Warehouses and factories that move pallets through the night can't find enough forklift drivers. They need a driverless counterbalanced fork stacker that takes a pallet from the floor, carries it along ordinary aisles and sets it on racking or a machine infeed. A person must also be able to climb aboard, sit down and drive it by hand. System integrators buy it in small fleets and stay answerable for its safety.

We expect to build 300 a year. It is a premium machine: uptime and safety come before price, but costly tooling must earn its keep at this volume.

It works indoors on dry concrete, among people on foot. It handles 1,200 x 1,000 mm pallets and takes standard ISO 2328 class 2A forks. It charges itself at the customers' existing 48 V, 100 A docks. Their two brushes reach the truck's right side, 82 mm apart and centred 368 mm above the floor, and need contact faces of 224 x 35 mm.

We are an industrial truck builder with our own fabrication, machining, paint and assembly shops. Suppliers cover castings, forgings, mouldings, printed parts, heat treatment, hydraulics and electronics.

| Need | Target or limit |
|---|---|
| Payload | 1,500 kg at 500 mm from the fork face |
| Lift | 3,000 mm, loaded, within 40 s |
| Load tilted back for travel | at least 3° |
| Height, forks down | at most 2,600 mm |
| Width | at most 1,200 mm |
| Turning radius with pallet | at most 1,500 mm |
| Truck mass with battery | at most 3,000 kg |
| Travel speed, loaded | at least 1.1 m/s |
| Emergency stop from full speed, loaded | within 1.2 m |
| Floor slope | up to 2% |
| Running time | 7 h at 1,200 W mean |
| Headroom over the seat | at least 900 mm |
| Standards | ISO 3691-4; overhead guard to ISO 6055 |

The designer's answer:

## What the load does to the truck

The payload hangs ahead of every wheel, so its moment about the load axle rules the layout. Mast and carriage put the fork face 185 mm ahead of that axle and the load centre 685 mm ahead: 1,500 × 0.685 = 1,028 kg m. Empty, the rear wheel carries most of the truck; laden, it carries little. Steering is therefore sized empty, and braking laden.

## Main choices

| Choice | Taken | Alternative, and why it loses |
|---|---|---|
| Wheels | Two load wheels, one driven wheel steering ±90° | A rear axle stopping at 60° turns about a point 1,025/tan 60° = 592 mm off the middle; the stern then sweeps about 1.6 m |
| Mast | Two stages | One stage must reach the raised carriage's top, 3.6 m, and never gets under 2.6 m |
| Lift cylinders | Two, beside the rails | One in the middle needs a 71 mm bore; only 51 mm is free between the moving and fixed cross ties |
| Tilt | Fork frame tilts on the carriage | Tilting the mast 4° swings its head about 150 mm towards the driver and upsets the navigation camera's aim |
| Traction motor | Upright on a fixed plate | A motor that turns with the wheel flexes its power cables at every turn |
| Ballast | Stacked steel slabs | Cast iron gives about 8% less mass in the same room |

## Balancing 1,500 kg

Nine slabs, each 150 mm thick and about 90 kg, stand around the drive: five on the right, four under the seat. A 38 kg block lies under the step. Adding up the pieces gives an estimated 2,640 kg, centred 0.59 m behind the load axle. That is about 1,550 kg m against 1,028, so the truck tips at about 2,270 kg. A pressure sensor stops lifting at 1,650 kg, and the relief valve opens at about 1,900 kg, with a tenth of the force lost to friction.

## Lifting 3 m

Chains double the 1,500 mm stroke. The cylinders carry payload and carriage twice and the inner mast once: (2 × 1,700 + 200) × 9.81 = 35.3 kN. Two 50 mm bores give 47 kN at the 120 bar relief setting. At 11 l/min the forks rise 90 mm/s.

At full lift 1,518 mm of the 36 mm rod stands free. As a pinned column from its guide bush, 1,559 mm long, it buckles at about 70 kN, against 23.6 kN at relief. This needs the strap that keeps each tube's head in line. Hydraulic practice wants about three times the load; a 32 mm rod would give only 70 × (32/36)⁴ = 44 kN, less than twice.

The payload hangs 690 mm ahead of the chains, and that 10.15 kN m puts 13.7 kN on each carriage roller (370 mm apart, rated 30 kN). About the mast's middle the moment is 10.96 kN m, which bends the 120 x 55 x 15 outer channels to about 60 MPa.

For tilt, the payload needs 1,500 × 9.81 × 0.613 = 9.0 kN m, or an estimated 9.9 with forks and frame, tilted back 4° under a flat load. A 63 mm cylinder on a 316 mm lever gives 11.8.

## Driving, steering and stopping

Gears of 102:17 and 42:9 make 28:1. At 3,000 rpm the 230 mm wheel runs at 1.29 m/s. A 2% slope with 2% rolling drag needs 4,140 × 9.81 × 0.04 × 0.115 = 187 N m; the drive gives 175 continuously and 450 at peak, enough for short slopes.

Turning the empty truck's wheel on the spot, at friction 0.8 across a 100 mm tread, takes about 0.8 × 1,600 × 9.81 × 0.1 / 4 = 314 N m. The servo's 40 N m through 123:20 gives 240 rated and 480 peak. The wheel, rated 2,100 kg, carries about 1,600 with a driver, and an estimated 1,960 in a full stop with the drive end leading.

Laden, that wheel keeps only (1,550 − 1,028)/1.025 ≈ 510 kg, too little to stop the truck alone. Each load wheel therefore has its own 120 N m spring-applied brake.

## Pieces, materials and processes

| Family | Material | Process, and what it asks |
|---|---|---|
| Chassis, carriage, fork frame | S355 plate and flat bar; some light pieces S235 | Laser-cut or sawn, then welded; pin holes reamed after welding |
| Ballast | S235 | Flame-cut; loose outline, drilled for tie rods |
| Mast rails | S355 channel | Sawn and drilled; dowel holes reamed with the mast plumb |
| Covers, control box | 3 mm S235 | Laser-cut, folded or rolled |
| Gear case, lid | Ductile iron | Sand-cast, since 300 a year repays a pattern; drafted, with stock on machined faces |
| Gear case side cover | Ductile iron | Turned from bar |
| Traction spur gears, steering pinion | 16MnCr5 | Hobbed, case-hardened |
| Cylinder tube, rod | S355; hardened shaft steel | Sawn from honed tube; ground and chromed |
| Console cover | ABS | Vacuum-formed with 10° draft |
| Contact block | PA12 | Powder-printed, no tool |
| Mast wear pads | Acetal | Turned |

Bought in are the forks, wheels, brakes, bearings, bevel set, motors, power pack, tilt cylinder, chains, battery, scanners, cameras and controllers.

## Hoses, cables and safety

Two tilt hoses and the fork sensors' cable run over one pulley between the chains, on a 75 mm radius. Both drive motors stand still, so no cable crosses the steering joint. At the terminal blocks each lead has its own keyed socket.

Four scanners, contact edges and stop buttons feed a safety controller. It allows only 0.3 m/s with the forks over 500 mm up, past 45° of steering, or while forks or a low pallet stand in the front scanners' fields.

## Building and servicing it

The chassis is welded and painted, and the load wheels go in. The complete drive unit drops in from above on eight M12 bolts. Slabs are lowered over their rods; power units, roof, mast, forks and covers follow. Four 16 mm dowels fix the mast: its moment puts about 9 kN on each.

The battery slides out to the right on PTFE strips. The charging contacts and flank cover must come off first, which makes a battery change slow. Self-charging makes it rare.

## Check against the brief

| Target | Verdict |
|---|---|
| 1,500 kg at 500 mm | Met by calculation; tips at about 2,270 kg |
| 3,000 mm within 40 s | Met: 33 s |
| Tilt back 3° | Met: 4° |
| Height 2,600 mm | Met: 2,345 |
| Width 1,200 mm | Met: 1,065 over the side stop button |
| Turning radius 1,500 mm | Met: about 1,350 with the pallet 1,000 mm deep on the forks |
| Mass 3,000 kg | Met on estimate: 2,300 allowed for, 2,640 summed; to be weighed |
| 1.1 m/s | Met: 1.15 laden, as capped, with the pallet carried above the front scanners' plane, 180 mm up; 1.29 empty |
| Stop within 1.2 m | To be tested; from 1.29 m/s the estimate is 0.9 m on the level, but about 1.2 m down a 2% slope, which would leave no margin; the controller therefore caps the laden speed at 1.15 m/s, for about 1.0 m there, and with the forks low closes the load wheel brakes at once, not at standstill |
| 2% slope | Met at peak torque, for short slopes; how long the motor can give 187 N m, against 175 continuous, has to be worked out with its maker |
| 7 h at 1,200 W | Met with a new battery: 8,400 of its 48 V × 200 Ah = 9,600 Wh; one aged to 80% gives 6.4 h, and the missing 720 Wh take 720 / (48 × 100) h = 9 minutes at a dock, a stop that the buyer has yet to agree to; the mean draw is to be tested |
| Headroom 900 mm | Met: about 1,000 under the roof beam |
| Forks, pallets, charging dock | Met in size: fork bars 407 mm high over all for class 2A; forks 460 mm apart inside and 660 outside, between a pallet's blocks; contact faces 224 x 35 mm, 82 apart, centred 368 up. Still to be asked: do the docks' chargers suit a lithium battery and take its limits by radio? |
| ISO 3691-4 | Missed until the load wheel brakes close late enough with the forks up, as told below; then to be tested |
| ISO 6055 | To be tested; the guard should yield at about 57 kN |
| Uptime | Not shown: the lives of wheels, chains, hoses and bearings are to be calculated |
| Cost | Not costed |

Weak spots, the last two accepted:
- If the truck really weighs 2,300 kg with the same centre, it tips at about 1,970 kg, close to the relief setting. Before its first full lift it goes on the scales, whole and then by the drive wheel alone, which must show 1,550 / 1.025 = 1,512 kg empty. If that wheel is light, ballast must first restore the 1,550 kg m; room for it has to be found.
- At full lift with 10% overload, a sudden brake from 0.3 m/s could lift the rear wheel a few millimetres. Normal stops are ramped. With the forks over 500 mm up, the load wheel brakes must close later than the drive wheel's, which can't lift itself, even when power fails; the delay and the longer stop have to be worked out.
- The light rear wheel rules out steep ramps when laden.
- The driver can only sit; nobody can stand under this roof.

The model that follows has neither the later closing of the load wheel brakes nor room for more ballast. That closing, the sums and questions left open above, the weighing and the tests of the stop, ISO 3691-4 and ISO 6055 hold up its release; the test of the mean draw doesn't.

design.py (build123d, millimetres) builds the pieces and their assembly, and ends with product, the parts list, where each made piece names the folder of its shop programs. Its other words: bodies: what moves as one, the first standing still; joins: how the copies of a body hold; joints: a tree, each at 0 in the pose drawn; holds_by: the pair that keeps a setting, or hand, or load; flexible: thin and springy; stops: copies that meet at the end of a range; loops: pins that close a linkage; couples: gears, screws, belts and cables; rolls: how it runs on the floor; cables: drawn only; order: each copy with the way it comes from, and how far; show: about six seconds of the product at work; along: threaded on before the wire is fixed; yearly: how many are made in a year; spec: the ratings, loads, sizes and flows of such a product; drives: what moves each axis; tools: tool points with their payload; tolerances: datums, sizes and fits that matter, by piece. Part 1 of 7:

FILE: design.py
"""Driverless counterbalanced stacker: 1,500 kg at 500 mm, 3 m lift.

x runs forward from the load axle, y to the left, z up from the floor. One-off plates are drawn about the
origin of their weldment, the drive unit about the foot of the steering axis, all else about its own seat.
An outline is a list of corners, (u, v) or (u, v, radius). A screw's place is the middle of the face under its head.
"""
import math

from build123d import *


UP, DOWN, LEFT, RIGHT, FORE, AFT = (0, 0, 1), (0, 0, -1), (0, 1, 0), (0, -1, 0), (1, 0, 0), (-1, 0, 0)
SIDES = (-1, 1)  # right, left
STANDING, HANGING = (Align.CENTER, Align.CENTER, Align.MIN), (Align.CENTER, Align.CENTER, Align.MAX)
PITCH = {3: 0.5, 4: 0.7, 5: 0.8, 6: 1, 8: 1.25, 10: 1.5, 12: 1.75, 16: 2, 20: 2.5}
CORE = {3: 2.5, 4: 3.3, 5: 4.2, 6: 5, 8: 6.8, 10: 8.5, 12: 10.2, 16: 14, 20: 17.5}
CLEAR = {3: 3.4, 4: 4.5, 5: 5.5, 6: 6.6, 8: 9, 10: 11, 12: 13.5, 16: 17.5, 20: 22}
WIDE = {4: 5.5, 5: 6.5, 6: 8, 8: 10, 10: 12, 12: 14.5, 16: 18.5}  # clearance across bends and welds
SKIN, THIN, WALL, THICK, HEAVY = 3, 10, 12, 20, 25  # sheet and plate gauges
FOLD = 7  # outside radius of a fold in the skin
TIGHT, SNUG, SOFT, EASY = 0.03, 0.01, 0.09, 0.12  # on the diameter: a P7 bearing seat, a K7 one, a press fit in acetal, a large spigot
PANEL_HOLE = 22.3  # IEC 60947-5-1 buttons and lamps
CLINCH_HOLE = 5.4  # self-clinching nuts M4
PORT_R, TRIM_T = 20, 2  # corners of the cable ports, and their rubber trim
SHAFT_LEAD, BORE_LEAD = 20, 30  # degrees: the turned and the milled cones that a seal passes over

# ---- Axes
WHEELBASE, STEER_LOCK = 1025, 90
LOAD_WHEEL_R, LOAD_WHEEL_W, LOAD_WHEEL_Y = 105, 110, 434
LOAD_SPAN, LOAD_WEB = 96, 20  # over a load wheel's bearings, and its web
DRIVE_WHEEL_R, DRIVE_WHEEL_W, DRIVE_WHEEL_Y = 115, 100, -5  # the tread's middle lies just off the steering axis, clear of the gear case
STROKE, RISE = 1500, 580  # of the inner mast: in all, and as it stands
TILT_DOWN, TILT_UP = 2, 4
PAYLOAD, LOAD_CENTRE = 1500, 500
CREEP = 300  # mm/s, ISO 3691-4: the most with the forks raised, near full lock or with a scanner's field muted

# ---- Chassis
HALF = 500
BASE_Z = 70
FLOOR = BASE_Z + HEAVY
STERN_SWEEP, STERN_FLAT = 22, 25
BASE_STERN, HOOD_STERN = (-1303, 930, 140), (-1222, 1060, 100)  # apex, large radius, corner radius
SEAM_X, SEAM_GAP = -1040, 2
SKIRT_TOP, HOOD_TOP, HOOD_LEFT_TOP, DECK_Z = 190, 1065, 1025, 1000
ARCH_X, NOSE_X = -125, -265
BULKHEAD_X, COWL_X, COWL_T = -820, -385, 15
BULKHEAD_TOP = DECK_Z - COWL_T
RIGHT_IN, LEFT_IN = -HALF + SKIN + THIN, HALF - THIN
STEP_Z, STEP_T = 330, 4
SEAT_Y, SEAT_Z, HIP_GUARD_Z = 85, 735, 920  # the driver sits in a well in the hood's left side, his feet on the step, 1,000 under the roof beam
POST_X, POST_TOP = -955, 1762  # behind the side panel, the right frame runs up as the roof's rear post
BAY_Y, BAY_END, BAY_TOP = 195, -1184, 362
RIGHT_FRAME = [(SEAM_X, FLOOR), (-655, FLOOR), (-655, 760, 30), (-315, 760, 30), (-315, FLOOR), (NOSE_X, FLOOR), (NOSE_X, 1100, 15), (-435, 1130, 40),
               (-435, 1640, 15), (POST_X, 1640, 15), (POST_X, POST_TOP, 8), (-1060, POST_TOP, 8), (-1060, 1070), (SEAM_X, 1070)]
RIGHT_FRAME_WINDOWS = [(-900, -560, 1455, 1535), (-990, -500, 1235, 1320), (-760, -400, 810, 940)]
LEFT_FRAME = [(SEAM_X, FLOOR), (NOSE_X, FLOOR), (NOSE_X, DECK_Z), (-450, DECK_Z, 50), (COWL_X - 10, STEP_Z, 40), (BULKHEAD_X + 10, STEP_Z, 40),
              (BULKHEAD_X + 10, HIP_GUARD_Z, 60), (SEAM_X, HIP_GUARD_Z)]
FRONT_PORTS = [(-60, 60, 380, 480), (-90, 70, 810, 950), (-460, -400, 235, 300), (400, 460, 235, 300)]  # cable and hose ways
REAR_PORTS = [(-420, -200, 850, 960), (-180, -40, 130, 220), (40, 180, 130, 220)]  # for cables, then for air
WALL_PORTS = [(-365, -295, z, z + 100) for z in (200, 850)]
CHEEK_Y, OUTER_CHEEK_Y, OUTER_CHEEK_T, OUTER_CHEEK_X, GUARD_TOP = 351, 492, 15, (-190, 70), 160
ARCH_Y = OUTER_CHEEK_Y + OUTER_CHEEK_T
WHEEL_SPACER_L = (OUTER_CHEEK_Y - CHEEK_Y - HEAVY - LOAD_SPAN) / 2 - 0.5
MAST_CHEEK = [(NOSE_X, FLOOR), (ARCH_X, FLOOR), (ARCH_X, 55), (55, 55, 20), (55, 160, 20), (0, 272, 12), (-106, 272, 12), (-112, 232, 12), (-152, 232, 28),
              (-202, 737, 500), (-205, 935, 15), (NOSE_X, 935)]
OUTER_CHEEK = [(OUTER_CHEEK_X[0], FLOOR), (ARCH_X, FLOOR), (ARCH_X, 55), (OUTER_CHEEK_X[1], 55, 20), *[(x, GUARD_TOP - SKIN) for x in OUTER_CHEEK_X[::-1]]]
WHEEL_BRAKE, WHEEL_BRAKE_R = (102, 142), 61  # inside and outside diameter, and the screws' radius
BRAKE_PILOT, BRAKE_GAP = (WHEEL_BRAKE[0] - 0.05, 8), 0.5  # the hub's spigot for the disc carrier, and the running gap between carrier and body
WHEEL_BRAKE_SCREWS = [(p.position.X, p.position.Y, 0) for start in (35, -35) for p in PolarLocations(WHEEL_BRAKE_R, 2, start)]
BRAKE_LEAD = [(-WHEEL_BRAKE_R, LOAD_WHEEL_R), (-170, 120)]  # out through the outer cheek, and in again
AXLE_D, KEEPER_T, KEEPER_X, KEEPER_PITCH = 25, 5, -32, 32
WEIGHT = [(-838, 230, 15), (-838, 482, 15), (-1099, 482, 85), (-1160, 335, 400), (-1183, 230, 15)]
WEIGHT_H, WEIGHT_RODS, WEIGHT_EYE = 150, [(-900, 355), (-1070, 340)], (-994, 350)  # the eye is an M16 hole over the slab's middle
WEIGHT_LAYERS, WEIGHT_ROD_END = (5, 4), 25  # right, and left under the seat
WEIGHT_ROD_L = [HEAVY + layers * WEIGHT_H + WEIGHT_ROD_END for layers in WEIGHT_LAYERS]
TRIM_WEIGHT, TRIM_WEIGHT_X, TRIM_WEIGHT_T = (240, 470, FLOOR, 305), BULKHEAD_X + 25, 100  # under the step, across from the battery

# ---- Covers
PANEL_TOP, PANEL_FLANGE = 1842, (-1085, -478, 130)  # flange: from, to, width
PANEL = [(SEAM_X, FLOOR + 1), (-250, FLOOR + 1), (-250, 1170, 3000), (-395, PANEL_TOP, 70), (PANEL_FLANGE[1] + 4, PANEL_TOP), (PANEL_FLANGE[1] + 4, PANEL_TOP - 12, 1.5),
         (PANEL_FLANGE[1], PANEL_TOP - 12, 1.5), (PANEL_FLANGE[1], PANEL_TOP - FOLD), (PANEL_FLANGE[0], PANEL_TOP - FOLD), (PANEL_FLANGE[0], 1780), (-1070, 1331),
         (-1070, HOOD_TOP + 3, 4), (SEAM_X, HOOD_TOP + 3, 2)]
PANEL_WINDOW = [(-950, 1708, 20), (-488, 1654, 25), (-530, 1806, 50), (-950, 1806, 20)]
NUMBER_PANEL = [(-940, 1425, 25), (-467, 1345, 45), (-507, 1556, 25), (-944, 1622, 25)]
FLANK_Y, LAP = -HALF - SKIN, 25  # the flank plate laps over the side panel above it and the lower panel below
FLANK_TOP, PANEL_BOTTOM = [(-1075, 1242), (-660, 1215, 3500), (-245, 1094)], [(-1075, 1175), (-660, 1135, 500), (-400, 1050, 200), (-245, 1050)]
FLANK_ARCH = [(SEAM_X, 904), (-890, 904, 520), (-640, 760, 200), (-587, 540, 700), (-587, FLOOR + 1)]
PANEL_SCREWS = [(x, -HALF, z) for x in (-1041, -460) for z in (1614, 1360)]
FLANK_SCREWS = [(x, FLANK_Y, z) for x, z in [(-1041, 1204), (-967, 1204), (-665, 1162), (-356, 1076), (-284, 1076)]]
GREEN_LAMP, BLUE_LAMP, PANEL_STOP = (-1008, -HALF, 1785), (-445, -HALF, 1806), (-955, FLANK_Y, 978)
DATA_PLATE = (-1006, -920, 650, 862)
CONTACT_X, CONTACT_Z, CONTACT_BLOCK, CONTACT_FACE, CONTACT_H = -757, 368, (316, 180), (236, 134), 22
CONTACT_BAR, CONTACT_BAR_T, CONTACT_PITCH, CONTACT_SINK = (224, 35), 8, 82, 7.7
CONTACT_SCREW_X, CONTACT_WEB, CONTACT_GROOVE = 90, 16, 22
CONTACT_POST_D, CONTACT_FLANGE = 16, (24, 7)  # a copper post carries the current from bar to lug, and the steel stud only clamps them
PALM_T, LUG_OFFSET, LUG_WASHER = 2.5, 16, (8.4, 18, 2)
CONTACT_STUDS = [(CONTACT_X, -HALF, CONTACT_Z + s * CONTACT_PITCH / 2) for s in SIDES]
CONTACT_SCREWS = [(CONTACT_X + s * CONTACT_SCREW_X, -HALF - CONTACT_WEB, CONTACT_Z) for s in SIDES]
DOCK_SENSORS, DOCK_PITCH = [(-814, -HALF, 246), (-700, -HALF, 246)], 18
DOCK_SCREWS = [(x + s * DOCK_PITCH / 2, y - SKIN, z - 13) for x, y, z in DOCK_SENSORS for s in SIDES]
HOOD_BOLTS, HOOD_NOTCH = [(HOOD_STERN[0], 0, z) for z in (212, 280)], 19
BAND_EDGE = [(-HALF - 30, FLANK_ARCH[0][1]), (-465, FLANK_ARCH[0][1], 120), (110, 635, 1500), (HALF + 30, 555)]  # the arch runs on round the stern, where the band laps over the hood
HOOD_LATCH, HOOD_LATCH_SCREWS = Plane((SEAM_X, HALF, 365), x_dir=FORE, z_dir=LEFT).location, [(x, s * 12, 2) for x in (22, 48) for s in SIDES]
HOOD_TOP_SCREWS = [(BULKHEAD_X, y, DECK_Z + SKIN) for y in (-420, -185, 50)]
PAN_X, PAN_SCREWS = (-1212, BULKHEAD_X + 5), [(BULKHEAD_X - WALL / 2, y, SEAT_Z + SKIN) for y in (180, 440)]
HOOD_VENTS, HOOD_VENT = (-975, -375, 22, 11), (150, 8)  # middle, pitch, count, and one slot: over the right ballast, so that drips meet nothing live
DECK, DECK_T = (-806, -365, -486, 0), 4
DECK_TOP = DECK_Z + DECK_T
DECK_SCREWS = [(x, y, DECK_TOP) for x in (-794, -375) for y in (-440, -40)]
DECK_PORTS = [(-745, -700, -420, -120), (-475, -430, -420, -120)]
CONSOLE, CONSOLE_RIM, CONSOLE_T = (-782, -388, -484, -6), 20, 3
CONSOLE_H, CONSOLE_SLOPE, CONSOLE_DRAFT = 130, 10, 10
CONSOLE_SCREWS = [(x, y, DECK_TOP + CONSOLE_T) for x in (CONSOLE[0] + 14, CONSOLE[1] - 14) for y in (CONSOLE[2] + 14, CONSOLE[3] - 14)]
COWL_PORT, COWL_HOLE = (-345, 225), 36
TRUNK_X, TRUNK_Y, TRUNK_HOLE = -660, -385, 25  # the harness between console and control box
SEAT, SEAT_SIZE, SEAT_LEAD = (-965, 260, SEAT_Z + SKIN), (250, 340, 30), (-900, 200)
SEAT_SCREWS = [(0, s * 120, 0) for s in SIDES]
HANDLE, HANDLE_RAKE, HANDLE_SCREWS = (-325, 120, DECK_Z), 35, [(0, s * 45, 8) for s in SIDES]
GUARD = [(115, 380), (115, 525, 14), (-200, 525, 14), (-200, HALF + 1)]
GUARD_Z, GUARD_SCREW_X, GUARD_SCREW_Y = 42, (-150, 25), OUTER_CHEEK_Y + OUTER_CHEEK_T / 2
GUARD_TAB_W, GUARD_TAB_HOLES = 22, (BASE_Z + HEAVY / 2, 142)
GUARD_TAB_X = GUARD[-1][0] - GUARD_TAB_W / 2
GUARD_TAB_SCREWS = [((GUARD_TAB_X, s * (HALF + SKIN), z), (0, s, 0)) for s in SIDES for z in GUARD_TAB_HOLES]
FOOT_BOX = [(103, 380), (103, HALF, FOLD), (-132, HALF, FOLD), (-132, 472)]
FOOT_BOX_Z, FOOT_BOX_SCREW_Y, FOOT_BOX_LIP = (220, 472), (405, 465), (20, HALF - FOLD - FOOT_BOX[0][1], 60)
EDGE_Z, EDGE_T, EDGE_SCREW_Z = (52, 92), 22, BASE_Z + HEAVY / 2
SIDE_EDGE_X, SIDE_EDGE_L, SIDE_EDGE_PITCH, BUMPER_END = -633, 712, 300, -1055
BUMPER_SCREWS = [((BASE_STERN[0] - SKIN, 0, EDGE_SCREW_Z), AFT)] + [((BUMPER_END - 15, s * (HALF + SKIN), EDGE_SCREW_Z), (0, s, 0)) for s in SIDES]
SIDE_EDGE_SCREWS = [((SIDE_EDGE_X + k * SIDE_EDGE_PITCH, s * (HALF + SKIN), EDGE_SCREW_Z), (0, s, 0)) for s in SIDES for k in (-1, 0, 1)]
SCANNER_W, SCANNER_H, SCANNER_PITCH = 50, 72, 32
REAR_SCANNERS = [Pos(-1176, s * 448, FLOOR) * Rot(0, 0, 180 - s * 26) for s in SIDES]
FRONT_SCANNER = (112, 410, 238)  # its top: it hangs ahead of the load wheel, outboard of forks and carriage, and scans 180 above the floor
FRONT_SCANNERS = [Pos(FRONT_SCANNER[0], s * FRONT_SCANNER[1], FRONT_SCANNER[2]) for s in SIDES]
BRACKET_H, BRACKET_W, BRACKET_BACK, BRACKET_R = 84, 50, -33, 12
BRACKET_SCREWS = [(-15, s * 42, SKIN) for s in SIDES]
SCANNER_TOP_SCREWS = [(0, s * SCANNER_PITCH / 2, 0) for s in SIDES]

# ---- Roof and control box
# The overhead guard is sized for the drop test of ISO 6055: it yields at 57 kN over the seat, and takes 5,400 J in under 100 mm.
ROOF_Z, PILLAR_TUBE, PILLAR_BEND = 1868, (60, 100, 6, 12), 180  # tube: deep, wide, wall, corner
ROOF_SIDES = (-360, LEFT_IN - THICK)  # over the pillars
PILLAR_Y = [y - s * PILLAR_TUBE[1] / 2 for s, y in zip(SIDES, ROOF_SIDES)]
ROOF_MIDDLE = sum(ROOF_SIDES) / 2
BEAM_X, BEAM_TUBE, BEAM_ENDS, BEAM_CAP_T = -1090, (100, 100, 4, 8), (ROOF_SIDES[0], ROOF_SIDES[1] + 10), 6
BEAM_Z, BEAM_BACK = ROOF_Z - BEAM_TUBE[1] / 2, BEAM_X - BEAM_TUBE[0] / 2
ARM_Z = ROOF_Z - PILLAR_TUBE[0] / 2
PILLAR = [(-310, DECK_Z + WALL), (-310, 1170, PILLAR_BEND), (-400, ARM_Z, PILLAR_BEND), (BEAM_X + BEAM_TUBE[0] / 2, ARM_Z)]
PILLAR_SLOPE = Vector(PILLAR[2][0] - PILLAR[1][0], 0, PILLAR[2][1] - PILLAR[1][1])
PILLAR_FRONT = Plane((PILLAR[1][0], 0, PILLAR[1][1]), x_dir=LEFT, z_dir=Vector(LEFT).cross(PILLAR_SLOPE)).offset(PILLAR_TUBE[0] / 2)
PANE, PANE_T, PANE_HOLES = (*ROOF_SIDES, -160, 600), 5, (90, 265, 440)  # keeps the driver's hands out of the mast; measured up the pillars
PANE_SCREWS = [(y, v, PANE_T) for y in PILLAR_Y for v in PANE_HOLES]
PILLAR_FOOT, PILLAR_BOLT_GRID = (96, 176), (64, 144)  # under the right pillar
PILLAR_BOLTS = [(PILLAR[0][0] + i * PILLAR_BOLT_GRID[0] / 2, PILLAR_Y[0] + j * PILLAR_BOLT_GRID[1] / 2, DECK_Z + WALL) for i in SIDES for j in SIDES]
PILLAR_SOLE = (-38, 38, -58, PILLAR_TUBE[1] / 2)  # under the left pillar
SHOE_X, SHOE_Z = (-378, -284), (620, 1260)  # it takes the left pillar's whole moment down into the side frame
SHOE = [*[(x, SHOE_Z[0], 10) for x in SHOE_X], (SHOE_X[1], SHOE_Z[1], 10), (-355, SHOE_Z[1], 10), (SHOE_X[0], 1130, 100)]
SHOE_BOLTS = [(sum(SHOE_X) / 2, HALF, z) for z in (650, 700, 900, 950)]
STAY_X, STAY_PAD = -1068, (-1076, POST_X, 1660, POST_TOP)  # from the roof beam's right end to the rear post
STAY = [(RIGHT_IN + WALL, 1680), (ROOF_SIDES[0], 1680, 40), (-200, ROOF_Z - BEAM_TUBE[1] - 12), *[(y, ROOF_Z - BEAM_TUBE[1]) for y in (-200, RIGHT_IN + WALL)]]
STAY_BOLTS = [(x, RIGHT_IN + WALL, z) for x in (-1022, -977) for z in (1682, 1740)]
ROOF_TIE_X, ROOF_TIE = -590, (40, 40, 3, 6)
ROOF_PLATE, ROOF_SLOTS = (-1100, -565, -340, HALF), (-825, 110, 5)  # it covers the driver's shoulders; slots: middle, pitch, count
TAB_SIZE, TAB_T, TAB_HOLE = (110, 70), 4, 20
LEDGE, LEDGE_SCREWS = (-1000, -620, ROOF_SIDES[0] - 40, ROOF_SIDES[0]), [(x, ROOF_SIDES[0] - 25, PANEL_TOP) for x in (-970, -650)]  # holds the side panel's top
HAND_HOLE_X, HAND_HOLE_D = -1100, 40
BEAM_PORTS, HAND_HOLES = [(PILLAR[-1][0], y, ARM_Z) for y in PILLAR_Y], [(HAND_HOLE_X, y, ROOF_Z - BEAM_TUBE[1]) for y in PILLAR_Y]
STOP_TAB, LAMP_TAB = (-425, ROOF_SIDES[1] - TAB_T, 1090), (-435, ROOF_SIDES[1], 1600)  # on the shoe, on the left pillar
SPOT_LAMP, REAR_CAMERA = (BEAM_BACK, 0, 1845), (BEAM_BACK, -270, 1822)
BOX_X, BOX_Z, BOX_DEPTH, BOX_LIP = (-1060, -470), (1335, 1640), 140, 24
DOOR_Y, GEAR_PLATE_T = RIGHT_IN + BOX_DEPTH + SKIN, 6
GEAR_PLATE, GEAR_PLATE_Y = (-1040, -490, 1362, 1613), RIGHT_IN + SKIN + GEAR_PLATE_T
BOX_SCREWS = [(x, GEAR_PLATE_Y, z) for x in (-1022, -508) for z in (1380, 1595)]
DOOR_SCREWS = [(x, DOOR_Y, z) for x in (-1030, -765, -500) for z in (BOX_Z[0] + 17, BOX_Z[1] - 17)]
BOX_TOP_PORTS, ANTENNA = [(-1008, -410), (-520, -410)], (-850, -388, BOX_Z[1])
SCREEN, SCREEN_SIZE, SCREEN_BEZEL = (-700, DOOR_Y, 1500), (210, 150), 15
SCREEN_SCREWS = [(i * (SCREEN_SIZE[0] / 2 + 8), j * (SCREEN_SIZE[1] / 2 + 8), 6) for i in SIDES for j in SIDES]
DOOR_STOP, DOOR_KEY = (-960, DOOR_Y, 1540), (-960, DOOR_Y, 1440)
FAN, FAN_SIDE, FAN_T, FAN_BORE, FAN_PITCH = (-875, DOOR_Y, 1510), 80, 25, 76.4, 71.5  # takes the box's 90 W away
FAN_SCREWS = [(i * FAN_PITCH / 2, j * FAN_PITCH / 2, 0) for i in SIDES for j in SIDES]
DOOR_OUTLET, VENT_W, VENT_PITCH = (-530, 1490), 5, 8.5
BOARD, BOARD_SIZE, BOARD_T, STANDOFF_H = (-740, GEAR_PLATE_Y, 1425), (130, 80), 1.6, 10
BOARD_HOLES = [(i * 60, j * 35, 0) for i in SIDES for j in SIDES]

BATTERY, BATTERY_TOP = (-650, -320, -450, -WALL - 4), 700
BATTERY_X = (BATTERY[0] + BATTERY[1]) / 2
BMS_SOCKET = (BATTERY_X, -75, BATTERY_TOP + 15)  # CAN and the charge enable contact
SLIDE, SLIDE_SCREWS, SLIDE_SINK = (40, 400, 8), [(0, s * 160, 0) for s in SIDES], 1  # the battery runs out on two PTFE strips
SLIDES = [Pos(BATTERY_X + s * 120, -240, FLOOR) for s in SIDES]
HATCH, HATCH_LAP = (-785, -575, 400, 920), 26  # in the centre wall, to the oil filler, the valves and the battery plug
HATCH_SCREWS = [(x, SKIN, z) for x in (HATCH[0] - HATCH_LAP / 2, HATCH[1] + HATCH_LAP / 2) for z in HATCH[2:]]
ISOLATOR, ISOLATOR_STEM, ISOLATOR_STROKE = (-535, -150), (26, 12, 150), 10  # its stem: offset, diameter, height
LATCH_LEG, LATCH_T, LATCH_L, LATCH_PITCH = 40, 5, 240, 180
LATCH = Pos(BATTERY_X, BATTERY[2], FLOOR) * Rot(0, 0, 180)
LATCH_FLOOR_SCREWS = [(BATTERY_X + s * LATCH_PITCH / 2, BATTERY[2] - 24, FLOOR + LATCH_T) for s in SIDES]
LATCH_CASE_SCREWS = [(BATTERY_X + s * LATCH_PITCH / 4, BATTERY[2] - LATCH_T, FLOOR + 24) for s in SIDES]
PUMP, PUMP_BLOCK = (BULKHEAD_X, -290, 520), (140, 150, 70)
PUMP_SCREWS = [(20, s * 90, 48) for s in SIDES]
BOARD_COILS, DRIVER_COILS = [(x, 16) for x in (55, 90, 125)], [(x, -16) for x in (55, 90)]  # holding, tilt up, tilt down; proportional lowering, lift
HEAT_PLATE, HEAT_PLATE_X = [(y, z, 8) for y, z in ((-205, 480), (205, 480), (205, 720), (76, 720), (76, 975), (-205, 975))], BULKHEAD_X - WALL - THIN
HEAT_PLATE_SCREWS = [(HEAT_PLATE_X, y, z) for y, z in ((-190, 495), (-190, 960), (190, 495), (60, 960))]

DRIVE = Pos(-WHEELBASE, 0, 0)
MODULE, SPUR_MODULE, BACKLASH = 2, 1.5, 0.12  # steering gears, traction spur gears
MOTOR_TEETH, SPUR_TEETH, STEER_TEETH, RING_TEETH = 17, 102, 20, 123
COUPLING_BORE, SPUR_BORE, STEER_BORE = 16, 25, 20
BEVEL_MODULE, BEVEL_TEETH, CROWN_TEETH, BEVEL_FACE, BEVEL_SHIFT = 3.5, 9, 42, 24, 0.45
SPUR_Y, STEER_Y = SPUR_MODULE * (MOTOR_TEETH + SPUR_TEETH) / 2, -MODULE * (STEER_TEETH + RING_TEETH) / 2
CASE_R, CASE_BACK, CASE_PARTING, CASE_FACE, CASE_TOP = 95, 48, 130, 132, 250
CASE_NOSE, CASE_NOSE_R, CASE_FLOOR, CASE_ROOM_R, CASE_NECK, CASE_DECK_T, DRAFT = 16, 60, 57, 78, 45, 16, 1.5
CASE_PLAN = [(86, -85, 25), (91, 155, 35), (40, 176, 100), (-40, 176, 100), (-91, 155, 35), (-86, -85, 25)]  # its cropped corners swing past the hood post
WHEEL_BORES = [(160, 118), (80 - TIGHT, 32), (68, 20), (56, CASE_NOSE)]  # cover, bearing 33208, seal, shaft: diameter and floor
SEAL_MOUTHS, MOUTH_FLARE = [(WHEEL_BORES[0][0], CASE_FACE), (WHEEL_BORES[2][0], WHEEL_BORES[1][1])], 3  # the O-ring's bore and the seal's open so much wider
GEAR_SHIM = 0.5  # picked from 0.1 to 1 at assembly, for the bevels' mesh and the bearings' preload
PINION_CUPS = (215, 240)  # the backs of two 30206, which stand back to back in a cage
PINION_BORES = [(70, 199), (54, 188)]  # cage, pinion
COVER_SCREWS = [(87.5 * math.sin(a), CASE_FACE + 10, DRIVE_WHEEL_R + 87.5 * math.cos(a)) for a in (math.radians(22.5 + 45 * k) for k in range(8))]
RETAINER_T, RETAINER_PCD = 5, 84
RETAINER_SCREWS = [(p.position.X, SPUR_Y + p.position.Y, CASE_TOP + RETAINER_T) for p in PolarLocations(RETAINER_PCD / 2, 4, 45)]
LID_TOP, LID_BOSS, LID_BOSS_R, LID_SPIGOT, LID_ROOM = 296, 310, 82, 345, 286
LID_BORE, INPUT_BEARING_Z, INPUT_PLAY = 47 - SNUG, (LID_ROOM, 319), 0.3  # one bore for two 6204 and the seal
BORE_CLIP_GROOVE, BORE_CLIP_T, BORE_CLIP_Z = (49.5, 1.85), 1.75, (300, 317.15)  # two DIN 472 rings stand between the bearings
COUPLING_Z, COUPLING_D, COUPLING_KEY_L = (346, 382), 50, 14
COUPLING_KEY_Z = (COUPLING_Z[0] + 8.5, COUPLING_Z[1] - 8.5)
SPOT_FACE = (14, 1.5)
LID_SCREWS = [(s * x, y, LID_TOP - SPOT_FACE[1]) for s in SIDES for x, y in ((64, 155), (79, 42), (68, -66))]
LID_DOWELS = [(72, -20, CASE_TOP), (-72, 5, CASE_TOP)]
FILLER, DRAIN = (40, 135, LID_TOP), (-66, 0, CASE_FACE + 10)  # in the lid, and low in the side cover
SLEW_BORE, SLEW_OD, SLEW_H, SLEW_Z, SLEW_STEP = 115, 240, 28, 335, 2
SLEW_SEAT = (SLEW_OD + EASY, SLEW_Z + SLEW_STEP + SLEW_H - BAY_TOP)
SLEW_INNER_PCD, SLEW_OUTER_PCD, SLEW_SINK = 140, 210, 11
SLEW_INNER_SCREWS = [(p.position.X, p.position.Y, SLEW_Z + SLEW_H - SLEW_SINK) for p in PolarLocations(SLEW_INNER_PCD / 2, 6, 30)]
SLEW_OUTER_SCREWS = [(p.position.X, p.position.Y, SLEW_Z + SLEW_STEP + SLEW_SINK) for p in PolarLocations(SLEW_OUTER_PCD / 2, 6)]
DRIVE_PLATE, DRIVE_PLATE_TOP = (350, 450), BAY_TOP + HEAVY
DRIVE_BOLT_X, LIFTING_EYES = (-130, -65, 65, 130), [(i * 120, j * 150, DRIVE_PLATE_TOP) for i in SIDES for j in SIDES]
DRIVE_BOLTS = [(x, s * (BAY_Y + HEAVY / 2), DRIVE_PLATE_TOP) for s in SIDES for x in DRIVE_BOLT_X]
MOTOR_SPIGOT, MOTOR_L, BRAKE_L, STEER_SPIGOT = 160, 220, 48.4, 70
MOTOR_SCREWS = [(p.position.X, p.position.Y, 12) for p in PolarLocations(100, 4, 45)]
BRAKE_SCREWS = [(p.position.X, p.position.Y, BRAKE_L) for p in PolarLocations(56, 3, 90)]
ENCODER_SCREWS = [(s * 35, 0, 3) for s in SIDES]
STEER_SCREWS = [(p.position.X, p.position.Y, 10) for p in PolarLocations(50, 4)]
STOP_R, STOP_ANGLE, STOP_PIN_Z, STOP_POST_D = 158, 97.5, 292, 18  # the pin meets a post 2 degrees past full lock
STOP_POSTS = [(s * STOP_R * math.sin(math.radians(STOP_ANGLE)), STOP_R * math.cos(math.radians(STOP_ANGLE)), DRIVE_PLATE_TOP) for s in SIDES]
MOTOR_PINION_Z, SPUR_Z, STEER_PINION_Z = (256, LID_ROOM), (257.25, 277.25), (309, 335)
CROWN_Y, CROWN_KEY_L, WHEEL_PILOT, WHEEL_DISC = (80, 116), 32, 60, 14
WHEEL_BOLTS = [(p.position.X, p.position.Y, -WHEEL_DISC) for p in PolarLocations(43, 5)]
WHEEL_BEARING, COVER_BEARING, PINION_BEARING = (40, 80, 32, 32, 25), (40, 80, 19.75, 18, 16), (30, 62, 17.25, 16, 14)  # ISO 355 33208, 30208, 30206: bore, outside, width, cone, cup
TAPER_ROLLERS = {WHEEL_BEARING: (1.5, 9.4, 17, 12, -126, 144.2), COVER_BEARING: (1.5, 9.4, 17, 11.992, -131.026, 144.387),
                 PINION_BEARING: (1, 7.5, 16, 11.927, -100.123, 111.295)}
TAPER_ANGLE = 13.856  # of the cups; above: corner radius, and the rollers' size, count, lean, apex and reach
NUT_SEAT = CROWN_Y[1] + COVER_BEARING[3]
B6204, B6305, B6405, ROLLER = (20, 28.6, 47, 14), (25, 37, 62, 17), (25, 46, 80, 21), (35, 50, 89.6, 25)  # bore, between the rings, outside, width
CIRCLIP = {20: (19, 1.2, 4, 2.6, 2, 3.6), 22: (21, 1.2, 4.2, 2.8, 2, 3.6), 25: (23.9, 1.2, 4.4, 3, 2, 4.2),
           35: (33, 1.5, 5.6, 3.9, 2.5, 5)}  # DIN 471: groove, thickness, lug, back, plier hole, gap
KEY = {16: (5, 5, 3), 20: (6, 6, 3.5), 25: (8, 7, 4), 40: (12, 8, 5)}  # DIN 6885: wide, high, depth in the shaft

# ---- Mast
RAIL_DEEP, RAIL_WIDE, RAIL_WALL, RAIL_Y, RAIL_TOP = 120, 55, 15, 350, 2235
MAST_X = -RAIL_DEEP / 2
MAST_BOLT_PITCH, FOOT_BOLT_Z, BRACE_BOLT = 40, 245, (-236, 860)
FOOT_BOLTS = [(MAST_X + s * MAST_BOLT_PITCH / 2, FOOT_BOLT_Z) for s in SIDES]
BRACE_BOLTS = [(BRACE_BOLT[0], BRACE_BOLT[1] + s * MAST_BOLT_PITCH / 2) for s in SIDES]
MAST_DOWELS, DOWEL_D = [(MAST_X, 207), (BRACE_BOLT[0], 790)], 16  # reamed through once the mast stands plumb; they take the load's moment
BRACE = [(-RAIL_DEEP, 755), (-RAIL_DEEP, 945), (-150, 925, 40), (-260, 930, 12), (-260, 740, 12), (-212, 740, 12), (-205, 790, 20)]
BRACE_SLOT = (-171, 860, 60, 32)
TIE_BACK, TIE_END, TIE_H, TIE_Z, HEAD_TIE_Z = -195, -95, 88, (1142, 1570), 2040
TIE = [(TIE_END, RAIL_Y + WALL), (TIE_BACK, RAIL_Y + WALL, 32), (TIE_BACK, -RAIL_Y - WALL, 32), (TIE_END, -RAIL_Y - WALL)]
HEAD_TIE_H, HEAD_TIE_SCOOP = 105, [(-250, 120), (-215, 68, 30), (215, 68, 30), (250, 120)]
FOOT_BEAM_Z = 345
FOOT_BEAM = [(-RAIL_DEEP, -RAIL_Y), (-RAIL_DEEP, -298), (-140, -298, 12), (-140, 298, 12), (-RAIL_DEEP, 298), (-RAIL_DEEP, RAIL_Y), (-215, RAIL_Y - 20, 30), (-215, 20 - RAIL_Y, 30)]
SHELF_Z, SHELF = 375, [(-115, RAIL_Y), (-5, RAIL_Y), (-5, 380, 12), (100, 380), (100, 490, 5), (-100, 490, 20), (-115, 440, 20)]
SCANNER_DROP = SHELF_Z - FRONT_SCANNER[2]
SCANNER_HANGER_SCREWS = [(-54, s * 14, SCANNER_DROP - SKIN) for s in SIDES]
RAM_Y, RAM_OD, RAM_BORE, ROD_D = 385, 60, 50, 36
ROD_GROUND = ROD_D - 0.08  # with its chrome the rod is f7, for an ISO 3547 guide bush
ROD_NECK, ROD_FLATS = 33, (27, 12)  # the rod's top is necked under the seals' lips, and has spanner flats: across, long
PISTON_NECK, PISTON_FLATS, PISTON_FLATS_Z = 46, (36, 20), 150
RAM_Z, RAM_BASE_H, RAM_SPIGOT, RAM_PORT_Z = SHELF_Z + HEAVY, 60, 8, 38
PORT_FACE, PORT_FLAT, PORT_SEAL_T = 26, 26, 1.5  # the sealing face of the ISO 9974-1 port: from the axis, and wide
COLLAR_Z, COLLAR_H, COLLAR_D, GLAND_THREAD, GLAND_H, GLAND_NOSE = 2175, 40, 66, 54, 12, 60  # the collar stands a little low, so the lowered rod's neck clears the wiper
PISTON_Z = RAM_Z + RAM_BASE_H + RAM_SPIGOT
COLLAR_SOCKET, LEAD_IN, MOUTH_D, CONE_D = 12, 15, 52, 51.2  # the collar is centred over the tube; cones of that angle lead the piston seal in
VENT_Z, VENT_R = COLLAR_Z + 13, 23.3  # the room above the piston breathes past a flat on the gland and out through the collar, clear of the honed bore
PISTON_L = COLLAR_Z + COLLAR_H - GLAND_NOSE - STROKE - PISTON_Z  # its neck ends the stroke against the gland
CLAMP_X, CLAMP_W, CLAMP_Z, CLAMP_H, CLAMP_HOLES = -107.5, 25, 1984, 108, (-40, -14, 14, 40)
STRAP_H, STRAP_WRAP, STRAP_R = 52, 125, RAM_OD / 2 + 1  # the tube is free to line up with its rod
CLAMP_Y = RAM_Y + STRAP_R
SENSOR_ARM, SENSOR_ARM_T = (-124, 100, 1986, 2038), 8
HEAD_BLOCK, HEAD_ROLLER_Z, HEAD_BLOCK_SCREWS = (89.4, 36, 100), 2185, [(-26, -32), (26, 32)]
INNER_Y, INNER_WIDE, INNER_L = 258, 50, 2145  # back and width of the rolled channel that the carriage runs in
INNER_FLANGE, KEEPER_PLAY = 32, 1.2
INNER_Z = FLOOR + 5 + RISE
CAP_Z = INNER_Z + INNER_L
ROD_L = CAP_Z - RISE - PISTON_Z - PISTON_L
CAP_H, CAP_FRONT, CAP_RIB_H = 100, -30, 55
CAP_BAND = [(CAP_FRONT, 418), (-162, 418, 50), (-162, -418, 50), (CAP_FRONT, -418)]
FOOT_ROLLER_Z = INNER_Z + 65
DOG_Z, DOG = INNER_Z + 15, (30, 20)  # 35 under the lowered carriage's rollers, so the forks reach the floor first
TOP_STOP_X, TOP_STOP = MAST_X + 10, (30, 20, 90)  # 30 over the raised carriage's rollers; it bears on the cap
ANCHOR_NECK, ANCHOR_TOP = 52, 96  # a chain's two anchors take up 74, which is 3% of its length
INNER_TIE_Z, INNER_TIE_H = INNER_Z + 110, 100
SHORT_STUB, LONG_STUB, STUB_SEAT, STUB_SPIGOT, PAD_T = 4, 40, 30, (25, 11), 5.65
PAD_SHIM = 1  # picked at assembly for 0.35 of side play
SHEAVE_X, SHEAVE_Z, SHEAVE_R, SHEAVE_W, CHAIN_Y, CHAIN_D = -80, CAP_Z - 92, 75, 44, 130, 18
SHEAVE_Y, SHIM_T, HANGER_GAP, HANGER_R = (-CHAIN_Y, 0, CHAIN_Y), 2, 48.4, 35  # the washers are picked to suit the welded gap
SHEAVE_SHAFT_HALF = CHAIN_Y + HANGER_GAP / 2 + WALL + 0.5
HOSE_D, HOSE_PITCH, LEAD_D = 11, 13, 8
HOSE_CLAMP, CLAMP_GRIP, CLAMP_SCREW_Y, TIE_CLAMP_Z = (-28, 15, -38, 38), 36, 28, 22  # about the hoses' line
TIE_CLAMP_SCREWS = [(TIE_BACK + WALL, s * CLAMP_SCREW_Y, TIE_CLAMP_Z) for s in SIDES]
CLEAT_SCREW, CLEAT_T, CLEAT_WAYS = (TIE_BACK, -49, 65), 14, [(-203, -62, 6), (-203, -75, 4)]
ANCHOR_SHELF_Z = TIE_Z[1] + 50
ANCHOR_SHELF = [(SHEAVE_X - SHEAVE_R - 10, 40, 12), (-136, 40), (-136, 298, 12), (-RAIL_DEEP, 298), (-RAIL_DEEP, RAIL_Y), (TIE_BACK + WALL, RAIL_Y, 22)]  # its left half
CAMERA_POST, CAMERA_POST_Z, CAMERA_POST_T = (95, 32), (2040, 2240), 4  # half width, depth
CAMERA_POST_SCREWS = [(TIE_BACK - CAMERA_POST_T, y, z) for y, z in ((-45, 2088), (0, 2062), (45, 2088))]
CAMERA_SHELF = (-315, TIE_BACK, -125, 125)

# ---- Carriage and forks
FORK_X, FORK_Z, FORK_Y = 185, 70 + 2 * RISE, 280
FORK_T, FORK_W, FORK_L, FORK_SHANK, FORK_HEEL, FORK_TAPER, FORK_TIP = 40, 100, 1070, 470, 20, 500, 18
TIP_POINT, TIP_POCKET, FORK_BORE = (90, 50), (30, 24, 11), 7  # the point in plan, long and wide; the sensor's pocket; its cable's way
TIP_SCREW_Y, TIP_LEAD_Y = 6, -5
PADDLE = 35  # the pallet switches stand so far ahead of the fork face
BAR_T, BAR_HALF, BAR_FACE = 35, 335, FORK_X - FORK_T
BAR_Z, BAR_SPAN, LIP = FORK_Z - FORK_T + 76, 407, (16, 13)  # ISO 2328 class 2A
BAR_X, BAR_TOP, LOWER_BAR_H, UPPER_BAR_H, UPRIGHT_W = BAR_FACE - BAR_T / 2, BAR_Z + BAR_SPAN, 80, 100, 40
BAR_RIB, BAR_RIB_Z = [(0, 220), (-12, 220), (-50, 50, 60)], BAR_Z + 35  # spreads the tilt cylinder's 31 kN along the lower bar
NOTCH, NOTCH_Y = (10.6, 10), [s * y for s in SIDES for y in (FORK_Y, FORK_Y - 30, FORK_Y - 60)]  # the innermost suits an EN 13698-1 pallet
HOOK_W, HOOK_DEEP, HOOK_H, HOOK_CLAW, HOOK_PLAY, LOCK_PIN_X = 60, 33, 20, 12, 0.5, -9.5
CARRIAGE_Y, CARRIAGE_X, CARRIAGE_Z = 177, (-115, 10), (FORK_Z + 65, FORK_Z + 540)
CARRIAGE_ROLLER_Z = (FORK_Z + 140, FORK_Z + 510)
CARRIAGE_HEAD_H, TILT_BEAM_H, WIRE = 130, 150, (22.5, -400)
HEAD_CLAMP_Z = FORK_Z + 435
HEAD_CLAMP_SCREWS = [(CARRIAGE_X[1], s * CLAMP_SCREW_Y, HEAD_CLAMP_Z) for s in SIDES]
CHAIN_PLATE, CHAIN_PLATE_Z = (-55, 30, -CARRIAGE_Y, CARRIAGE_Y), FORK_Z + 280
TILT_X, TILT_Z, EAR_Y, EAR_R, EAR_GAP, PIN_D, BUSH_D = 72, FORK_Z + 460, 150, 30, 1, 22, 25
LUG_H, LUG_R, LUG_TAIL, EYE_W = 28, 22, 42, 26
PIN_GRIP, PIN_SHIM = 2 * HEAVY + EAR_GAP, 1.2  # the shim is picked to suit the welded ears
PIN_CLIP = PIN_GRIP + PIN_SHIM + 0.2
TILT_RAM_X, TILT_RAM_Z = (CARRIAGE_X[0] + HEAVY + LUG_H, BAR_X), BAR_Z + LOWER_BAR_H + LUG_H
BACK_COVER = (BAR_FACE - BAR_T - SKIN, 320, BAR_Z + LOWER_BAR_H - 10, BAR_TOP - UPPER_BAR_H + 5)  # on the fork frame: its back, half width, bottom, top
BACK_COVER_PORTS, BACK_COVER_NOTCH = [(BACK_COVER[0], s * 80, BACK_COVER[2] + 30) for s in SIDES], (40, TILT_RAM_Z + 36)
REST_TOP, REST_MID, REST_BAR, SLAT_Y = FORK_Z + 755, FORK_Z + 515, 30, (-225, -75, 75, 225)
REST_BOLT_Z = (FORK_Z + 220, FORK_Z + 385)
REST_SIDE = [*[(x, REST_BOLT_Z[0] - 30, 8) for x in (108, 160)], (160, BAR_TOP - 110, 40), (FORK_X, BAR_TOP - 50, 40), (FORK_X, REST_TOP, 5), (152, REST_TOP, 5),
             (152, BAR_TOP + 20, 40), (108, BAR_TOP - 30, 20)]

# ---- Bought electrical units: length, width, height, and the plane that each is screwed to
EAR, EAR_T = 14, 3
DRIVER_FACE, BOX_FACE, DECK_FACE = dict(x_dir=UP, z_dir=AFT), dict(x_dir=FORE, z_dir=LEFT), dict(x_dir=FORE, z_dir=UP)
UNITS = {
    "Traction driver": ((200, 150, 70), Plane((HEAT_PLATE_X, -120, 830), **DRIVER_FACE)),
    "Pump driver": ((200, 110, 70), Plane((HEAT_PLATE_X, 20, 830), **DRIVER_FACE)),
    "Steering driver": ((130, 100, 45), Plane((HEAT_PLATE_X, 90, 600), **DRIVER_FACE)),
    "Steering fuse": ((50, 24, 30), Plane((HEAT_PLATE_X, 172, 640), **DRIVER_FACE)),
    "Rear terminals": ((150, 40, 35), Plane((HEAT_PLATE_X, -120, 600), **DRIVER_FACE)),
    "Front terminals": ((150, 60, 35), Plane((NOSE_X - WALL, -200, 910), x_dir=LEFT, z_dir=AFT)),
    "Battery plug": ((100, 56, 32), Plane((-485, -WALL, 830), x_dir=FORE, z_dir=RIGHT)),
    "Battery isolator": ((70, 76, 56), Plane((*ISOLATOR, DECK_TOP), **DECK_FACE)),
    "Main fuse": ((70, 30, 56), Plane((-642, -150, DECK_TOP), **DECK_FACE)),
    "Main contactor": ((60, 50, 56), Plane((-642, -220, DECK_TOP), **DECK_FACE)),
    "Charge contactor": ((60, 50, 56), Plane((-535, -220, DECK_TOP), **DECK_FACE)),
    "Converter": ((140, 70, 42), Plane((-588, -305, DECK_TOP), **DECK_FACE)),
    "Deck terminals": ((172, 40, 35), Plane((-588, TRUNK_Y + 10, DECK_TOP), **DECK_FACE)),
    "Computer": ((160, 140, 60), Plane((-910, GEAR_PLATE_Y, 1530), **BOX_FACE)),
    "Safety controller": ((110, 90, 80), Plane((-730, GEAR_PLATE_Y, 1555), **BOX_FACE)),
    "Network switch": ((90, 55, 30), Plane((-585, GEAR_PLATE_Y, 1565), **BOX_FACE)),
    "Radio": ((90, 55, 30), Plane((-585, GEAR_PLATE_Y, 1470), **BOX_FACE)),
    "Box terminals": ((150, 60, 35), Plane((-910, GEAR_PLATE_Y, 1400), **BOX_FACE)),
    "Mast camera": ((210, 110, 84), Plane(((CAMERA_SHELF[0] + CAMERA_SHELF[1]) / 2, 0, CAMERA_POST_Z[1] + CAMERA_POST_T), x_dir=LEFT, z_dir=UP)),
    "Rear camera": ((100, 40, 32), Plane(REAR_CAMERA, x_dir=LEFT, z_dir=AFT)),
    "Spot lamp": ((56, 30, 20), Plane(SPOT_LAMP, x_dir=LEFT, z_dir=AFT)),
    "Height encoder": ((55, 60, 58), Plane((45, -420, RAM_Z), **DECK_FACE)),
    "Mast switch": ((40, 40, 40), Plane((-155, -235, FOOT_BEAM_Z), x_dir=LEFT, z_dir=DOWN)),  # it sees the inner rail until the forks stand 500 up
    "Load height sensor": ((36, 36, 26), Plane((66, -CLAMP_Y - SENSOR_ARM_T, 2018), x_dir=FORE, z_dir=RIGHT)),
    "Flow divider": ((70, 40, 70), Plane((-185, 0, FOOT_BEAM_Z + HEAVY), x_dir=LEFT, z_dir=UP)),
    "Pallet camera": ((100, 44, 32), Plane((BAR_FACE, 0, BAR_Z + 45), x_dir=LEFT, z_dir=FORE)),
    "Right pallet switch": ((36, 44, 30), Plane((BAR_FACE, -130, BAR_Z + 45), x_dir=LEFT, z_dir=FORE)),
    "Left pallet switch": ((36, 44, 30), Plane((BAR_FACE, 130, BAR_Z + 45), x_dir=LEFT, z_dir=FORE)),
    "Inclinometer hub": ((136, 44, 28), Plane((BAR_FACE - BAR_T, 0, BAR_TOP - 70), x_dir=LEFT, z_dir=AFT)),
}
SOCKET, SOCKET_KEY = (14, 14, 8), (3, 2)  # one for each lead; below, their columns and rows
SOCKETS = {"Front terminals": (8, 3), "Box terminals": (7, 3), "Deck terminals": (9, 2), "Rear terminals": (7, 2), "Inclinometer hub": (7, 1), "Traction driver": (1, 1),
           "Pump driver": (3, 1), "Steering driver": (4, 1), "Safety controller": (4, 1), "Network switch": (4, 2), "Radio": (2, 1)}
COVERED, STUD_COVER = ("Traction driver", "Pump driver"), (40, 30, 2)  # a cover shields their studs (wide, high, wall), and their sockets face down
ON_HEAT_PLATE = ("Traction driver", "Pump driver", "Steering driver", "Steering fuse", "Rear terminals")
ON_DECK = ("Battery isolator", "Main fuse", "Main contactor", "Charge contactor", "Converter", "Deck terminals")
IN_BOX = ("Computer", "Safety controller", "Network switch", "Radio", "Box terminals")
ON_LOWER_BAR = ("Pallet camera", "Right pallet switch", "Left pallet switch")


# ======== Sketch and feature helpers
def level(z):
    """Sketch plane (x, y) at height z; it looks up."""
    return Plane.XY.offset(z)


def flank(y):
    """Sketch plane (x, z) at y; it looks to the right."""
    return Plane.XZ.offset(-y)


def cross(x):
    """Sketch plane (y, z) at x; it looks forward."""
    return Plane.YZ.offset(x)


def box(u0, u1, v0, v1, r=0):
    return [(u0, v0, r), (u1, v0, r), (u1, v1, r), (u0, v1, r)]


def handed(corners, side):
    """A left-hand plan as it lies on that side."""
    return [(c[0], side * c[1], *c[2:]) for c in corners]

def trace(corners, closed=True):
    """Lines and tangent arcs through the corners."""
    points, stops = [Vector(*c[:2]) for c in corners], []
    for k, (c, p) in enumerate(zip(corners, points)):
        if len(c) < 3 or not c[2]:
            stops.append((p,))
            continue
        a, b = (points[k - 1] - p).normalized(), (points[(k + 1) % len(points)] - p).normalized()
        half = math.acos(a.dot(b)) / 2
        leg = c[2] / math.tan(half)
        stops.append((p + a * leg, p + (a + b).normalized() * (c[2] / math.sin(half) - c[2]), p + b * leg))
    edges = []
    for here, there in zip(stops, stops[1:] + stops[:closed]):
        if len(here) == 3:
            edges.append(Edge.make_three_point_arc(*here))
        if (there[0] - here[-1]).length > 1e-6:
            edges.append(Edge.make_line(here[-1], there[0]))
    return Wire(edges)


def outline(corners, plane=Plane.XY, less=()):
    """Sketch of an outline, less other outlines."""
    with BuildSketch(plane) as sketch:
        add(Face(trace(corners)))
        for opening in less:
            add(Face(trace(opening)), mode=Mode.SUBTRACT)
    return sketch.sketch


def beside(corners, t):
    """The open line that runs t to the left of the given one."""
    points, out = [Vector(*c[:2]) for c in corners], []
    ways = [(b - a).normalized() for a, b in zip(points, points[1:])]
    for c, p, a, b in zip(corners, points, ways[:1] + ways, ways + ways[-1:]):
        q = p + Vector(-a.Y - b.Y, a.X + b.X) * (t / (1 + a.dot(b)))
        out.append((q.X, q.Y, c[2] - t * math.copysign(1, a.cross(b).Z)) if len(c) > 2 else (q.X, q.Y))
    return out


def folded(corners, t):
    """Section of a folded sheet: one face runs through the corners, the metal lies to its left."""
    return corners + beside(corners, t)[::-1]


def closed_at(corners, v):
    """The outline between an open line and the level v."""
    return corners + [(corners[-1][0], v), (corners[0][0], v)]


def stern(apex, large, small, end):
    """Plan of the rounded rear, from the left side round to the right."""
    knee = STERN_FLAT + large * math.tan(math.radians(STERN_SWEEP / 2))
    corner = apex + (HALF - knee) * math.tan(math.radians(STERN_SWEEP))
    left = [(end, HALF), (corner, HALF, small), (apex, knee, large)]
    return left + handed(left, -1)[::-1]


def tube(size, plane=Plane.XY):
    u, v, wall, r = size[0] / 2, size[1] / 2, *size[2:]
    return outline(box(-u, u, -v, v, r), plane, [box(wall - u, u - wall, wall - v, v - wall, r - wall)])


def profile(steps, plane=Plane.XZ):
    """Half section of a turned piece, from (diameter, z) or (diameter, z, chamfer)."""
    points, corners = [Vector(s[0] / 2, s[1]) for s in steps], []
    for k, (s, p) in enumerate(zip(steps, points)):
        ends = [p + (q - p).normalized() * s[2] for q in (points[k - 1], points[(k + 1) % len(points)])] if len(s) > 2 else [p]
        corners += [(e.X, e.Y) for e in ends]
    return outline(corners, plane)


def lead_in(small, large, angle=LEAD_IN):
    """Length of the cone between two diameters."""
    return (large - small) / 2 / math.tan(math.radians(angle))


def clip_groove(size, z, d):
    """Steps of a DIN 471 groove that starts at z in a shaft turned to d."""
    groove, t = CIRCLIP[size][:2]
    return [(d, z), (groove, z), (groove, z + t + 0.1), (d, z + t + 0.1)]


def seat(point, way, lift=0):
    return Plane(Vector(point) + Vector(way) * lift, x_dir=UP if way[0] else FORE, z_dir=way).location


def seats(points, way, lift=0, on=Location()):
    return [on * seat(p, way, lift) for p in points]


def drill(places, d, depth):
    with Locations(*places):
        Cylinder(d / 2, depth, align=HANGING, mode=Mode.SUBTRACT)


def tap(places, d, depth):
    """Blind thread of that depth, drilled three pitches deeper. A thread right through is drilled at its major diameter."""
    drill(places, d, depth)
    drill(places, CORE[d], depth + 3 * PITCH[d])


def countersink(places, d):
    """For an ISO 10642 head."""
    with Locations(*places):
        Cone(d / 2, 1.12 * d, 0.62 * d, align=HANGING, mode=Mode.SUBTRACT)


def keyseat(d, z, length, side=1):
    wide, _, deep = KEY[d]
    with BuildSketch(Plane((side * (d / 2 - deep), 0, 0), x_dir=(0, side, 0), z_dir=(side, 0, 0))) as slot:
        with Locations((0, z)):
            SlotOverall(length, wide, rotation=90)
    extrude(slot.sketch, deep, mode=Mode.SUBTRACT)


def keyway_top(d):
    return d / 2 + KEY[d][1] - KEY[d][2] + 0.3


def unit_at(name):
    return UNITS[name][1].location


def unit_holes(*names, lift=0):
    return [unit_at(n) * Pos(s * (UNITS[n][0][0] + EAR) / 2, 0, lift) for n in names for s in SIDES]


def socket_rows(name):
    """The mouths of a unit's keyed sockets, about the unit."""
    (length, wide, high), (columns, rows) = UNITS[name][0], SOCKETS[name]
    face, span = (Plane((-length / 2, 0, high - 15), x_dir=LEFT, z_dir=AFT), wide) if name in COVERED else (level(high), length)
    return [[face.location * Pos((c - (columns - 1) / 2) * (span - 10) / columns, (r - (rows - 1) / 2) * wide / rows) for c in range(columns)] for r in range(rows)]


def half_tooth(teeth, module, r, shift=0, backlash=BACKLASH):
    """Half the angle that a 20 degree involute tooth takes at radius r."""
    pressure, pitch_r = math.radians(20), teeth * module / 2
    there = math.acos(min(1, pitch_r * math.cos(pressure) / r))
    thick = module * (math.pi / 2 + 2 * shift * math.tan(pressure)) - backlash
    return thick / (2 * pitch_r) + math.tan(pressure) - pressure - math.tan(there) + there


def gear_outline(teeth, module):
    tip, root = module * (teeth / 2 + 1), module * (teeth / 2 - 1.25)
    start = max(root + 0.3 * module, module * teeth / 2 * math.cos(math.radians(20)))
    radii = [start + (tip - start) * f for f in (0, 0.2, 0.55, 1)]
    foot, edges = half_tooth(teeth, module, start) + 0.2 * module / root, []
    for k in range(teeth):
        at = lambda r, a: Vector(r, 0).rotate(Axis.Z, math.degrees(a) + 360 * k / teeth)
        rising, falling = ([at(r, s * half_tooth(teeth, module, r)) for r in radii] for s in SIDES)
        edges += [Edge.make_line(at(root, -foot), rising[0]), Edge.make_spline(rising), Edge.make_three_point_arc(rising[-1], at(tip, 0), falling[-1]),
                  Edge.make_spline(falling[::-1]), Edge.make_line(falling[0], at(root, foot)), Edge.make_line(at(root, foot), at(root, math.tau / teeth - foot))]
    with BuildSketch() as sketch:
        add(Face(Wire(edges)))
    return sketch.sketch


def bevel_teeth(teeth, mate, shift):
    """A straight bevel gear below its apex at the origin: the steps of its toothed rim, heel first, and one gap."""
    cone, reach = math.atan2(teeth, mate), BEVEL_MODULE * math.hypot(teeth, mate) / 2
    virtual, toe = teeth / math.cos(cone), 1 - BEVEL_FACE / reach
    pitch_r, high, low = virtual * BEVEL_MODULE / 2, (1 + shift) * BEVEL_MODULE, (shift - 1.2) * BEVEL_MODULE
    heel, out = Vector(math.sin(cone), 0, -math.cos(cone)) * reach, Vector(math.cos(cone), 0, math.sin(cone))
    rim = [(2 * p.X, p.Z) for p in (heel + out * (low - 1), heel + out * high, (heel + out * high) * toe, (heel + out * (low - 1)) * toe)]
    radii = [pitch_r + low + (high + 0.4 - low) * k / 4 for k in range(5)]
    angles = [math.pi / virtual - half_tooth(virtual, BEVEL_MODULE, r, shift, 0.25) for r in radii]
    sections = []
    for f in (1.02, toe - 0.02):
        a, b = ([(heel + out * (r * math.cos(t) - pitch_r) + Vector(0, s * r * math.sin(t), 0)) * f for r, t in zip(radii, angles)] for s in SIDES)
        crest = (heel + out * (high + 2)) * f
        sections.append(Wire([Edge.make_spline(a), Edge.make_line(a[-1], crest), Edge.make_line(crest, b[-1]), Edge.make_spline(b[::-1]), Edge.make_line(b[0], a[0])]))
    return rim, Solid.make_loft(sections, ruled=True)
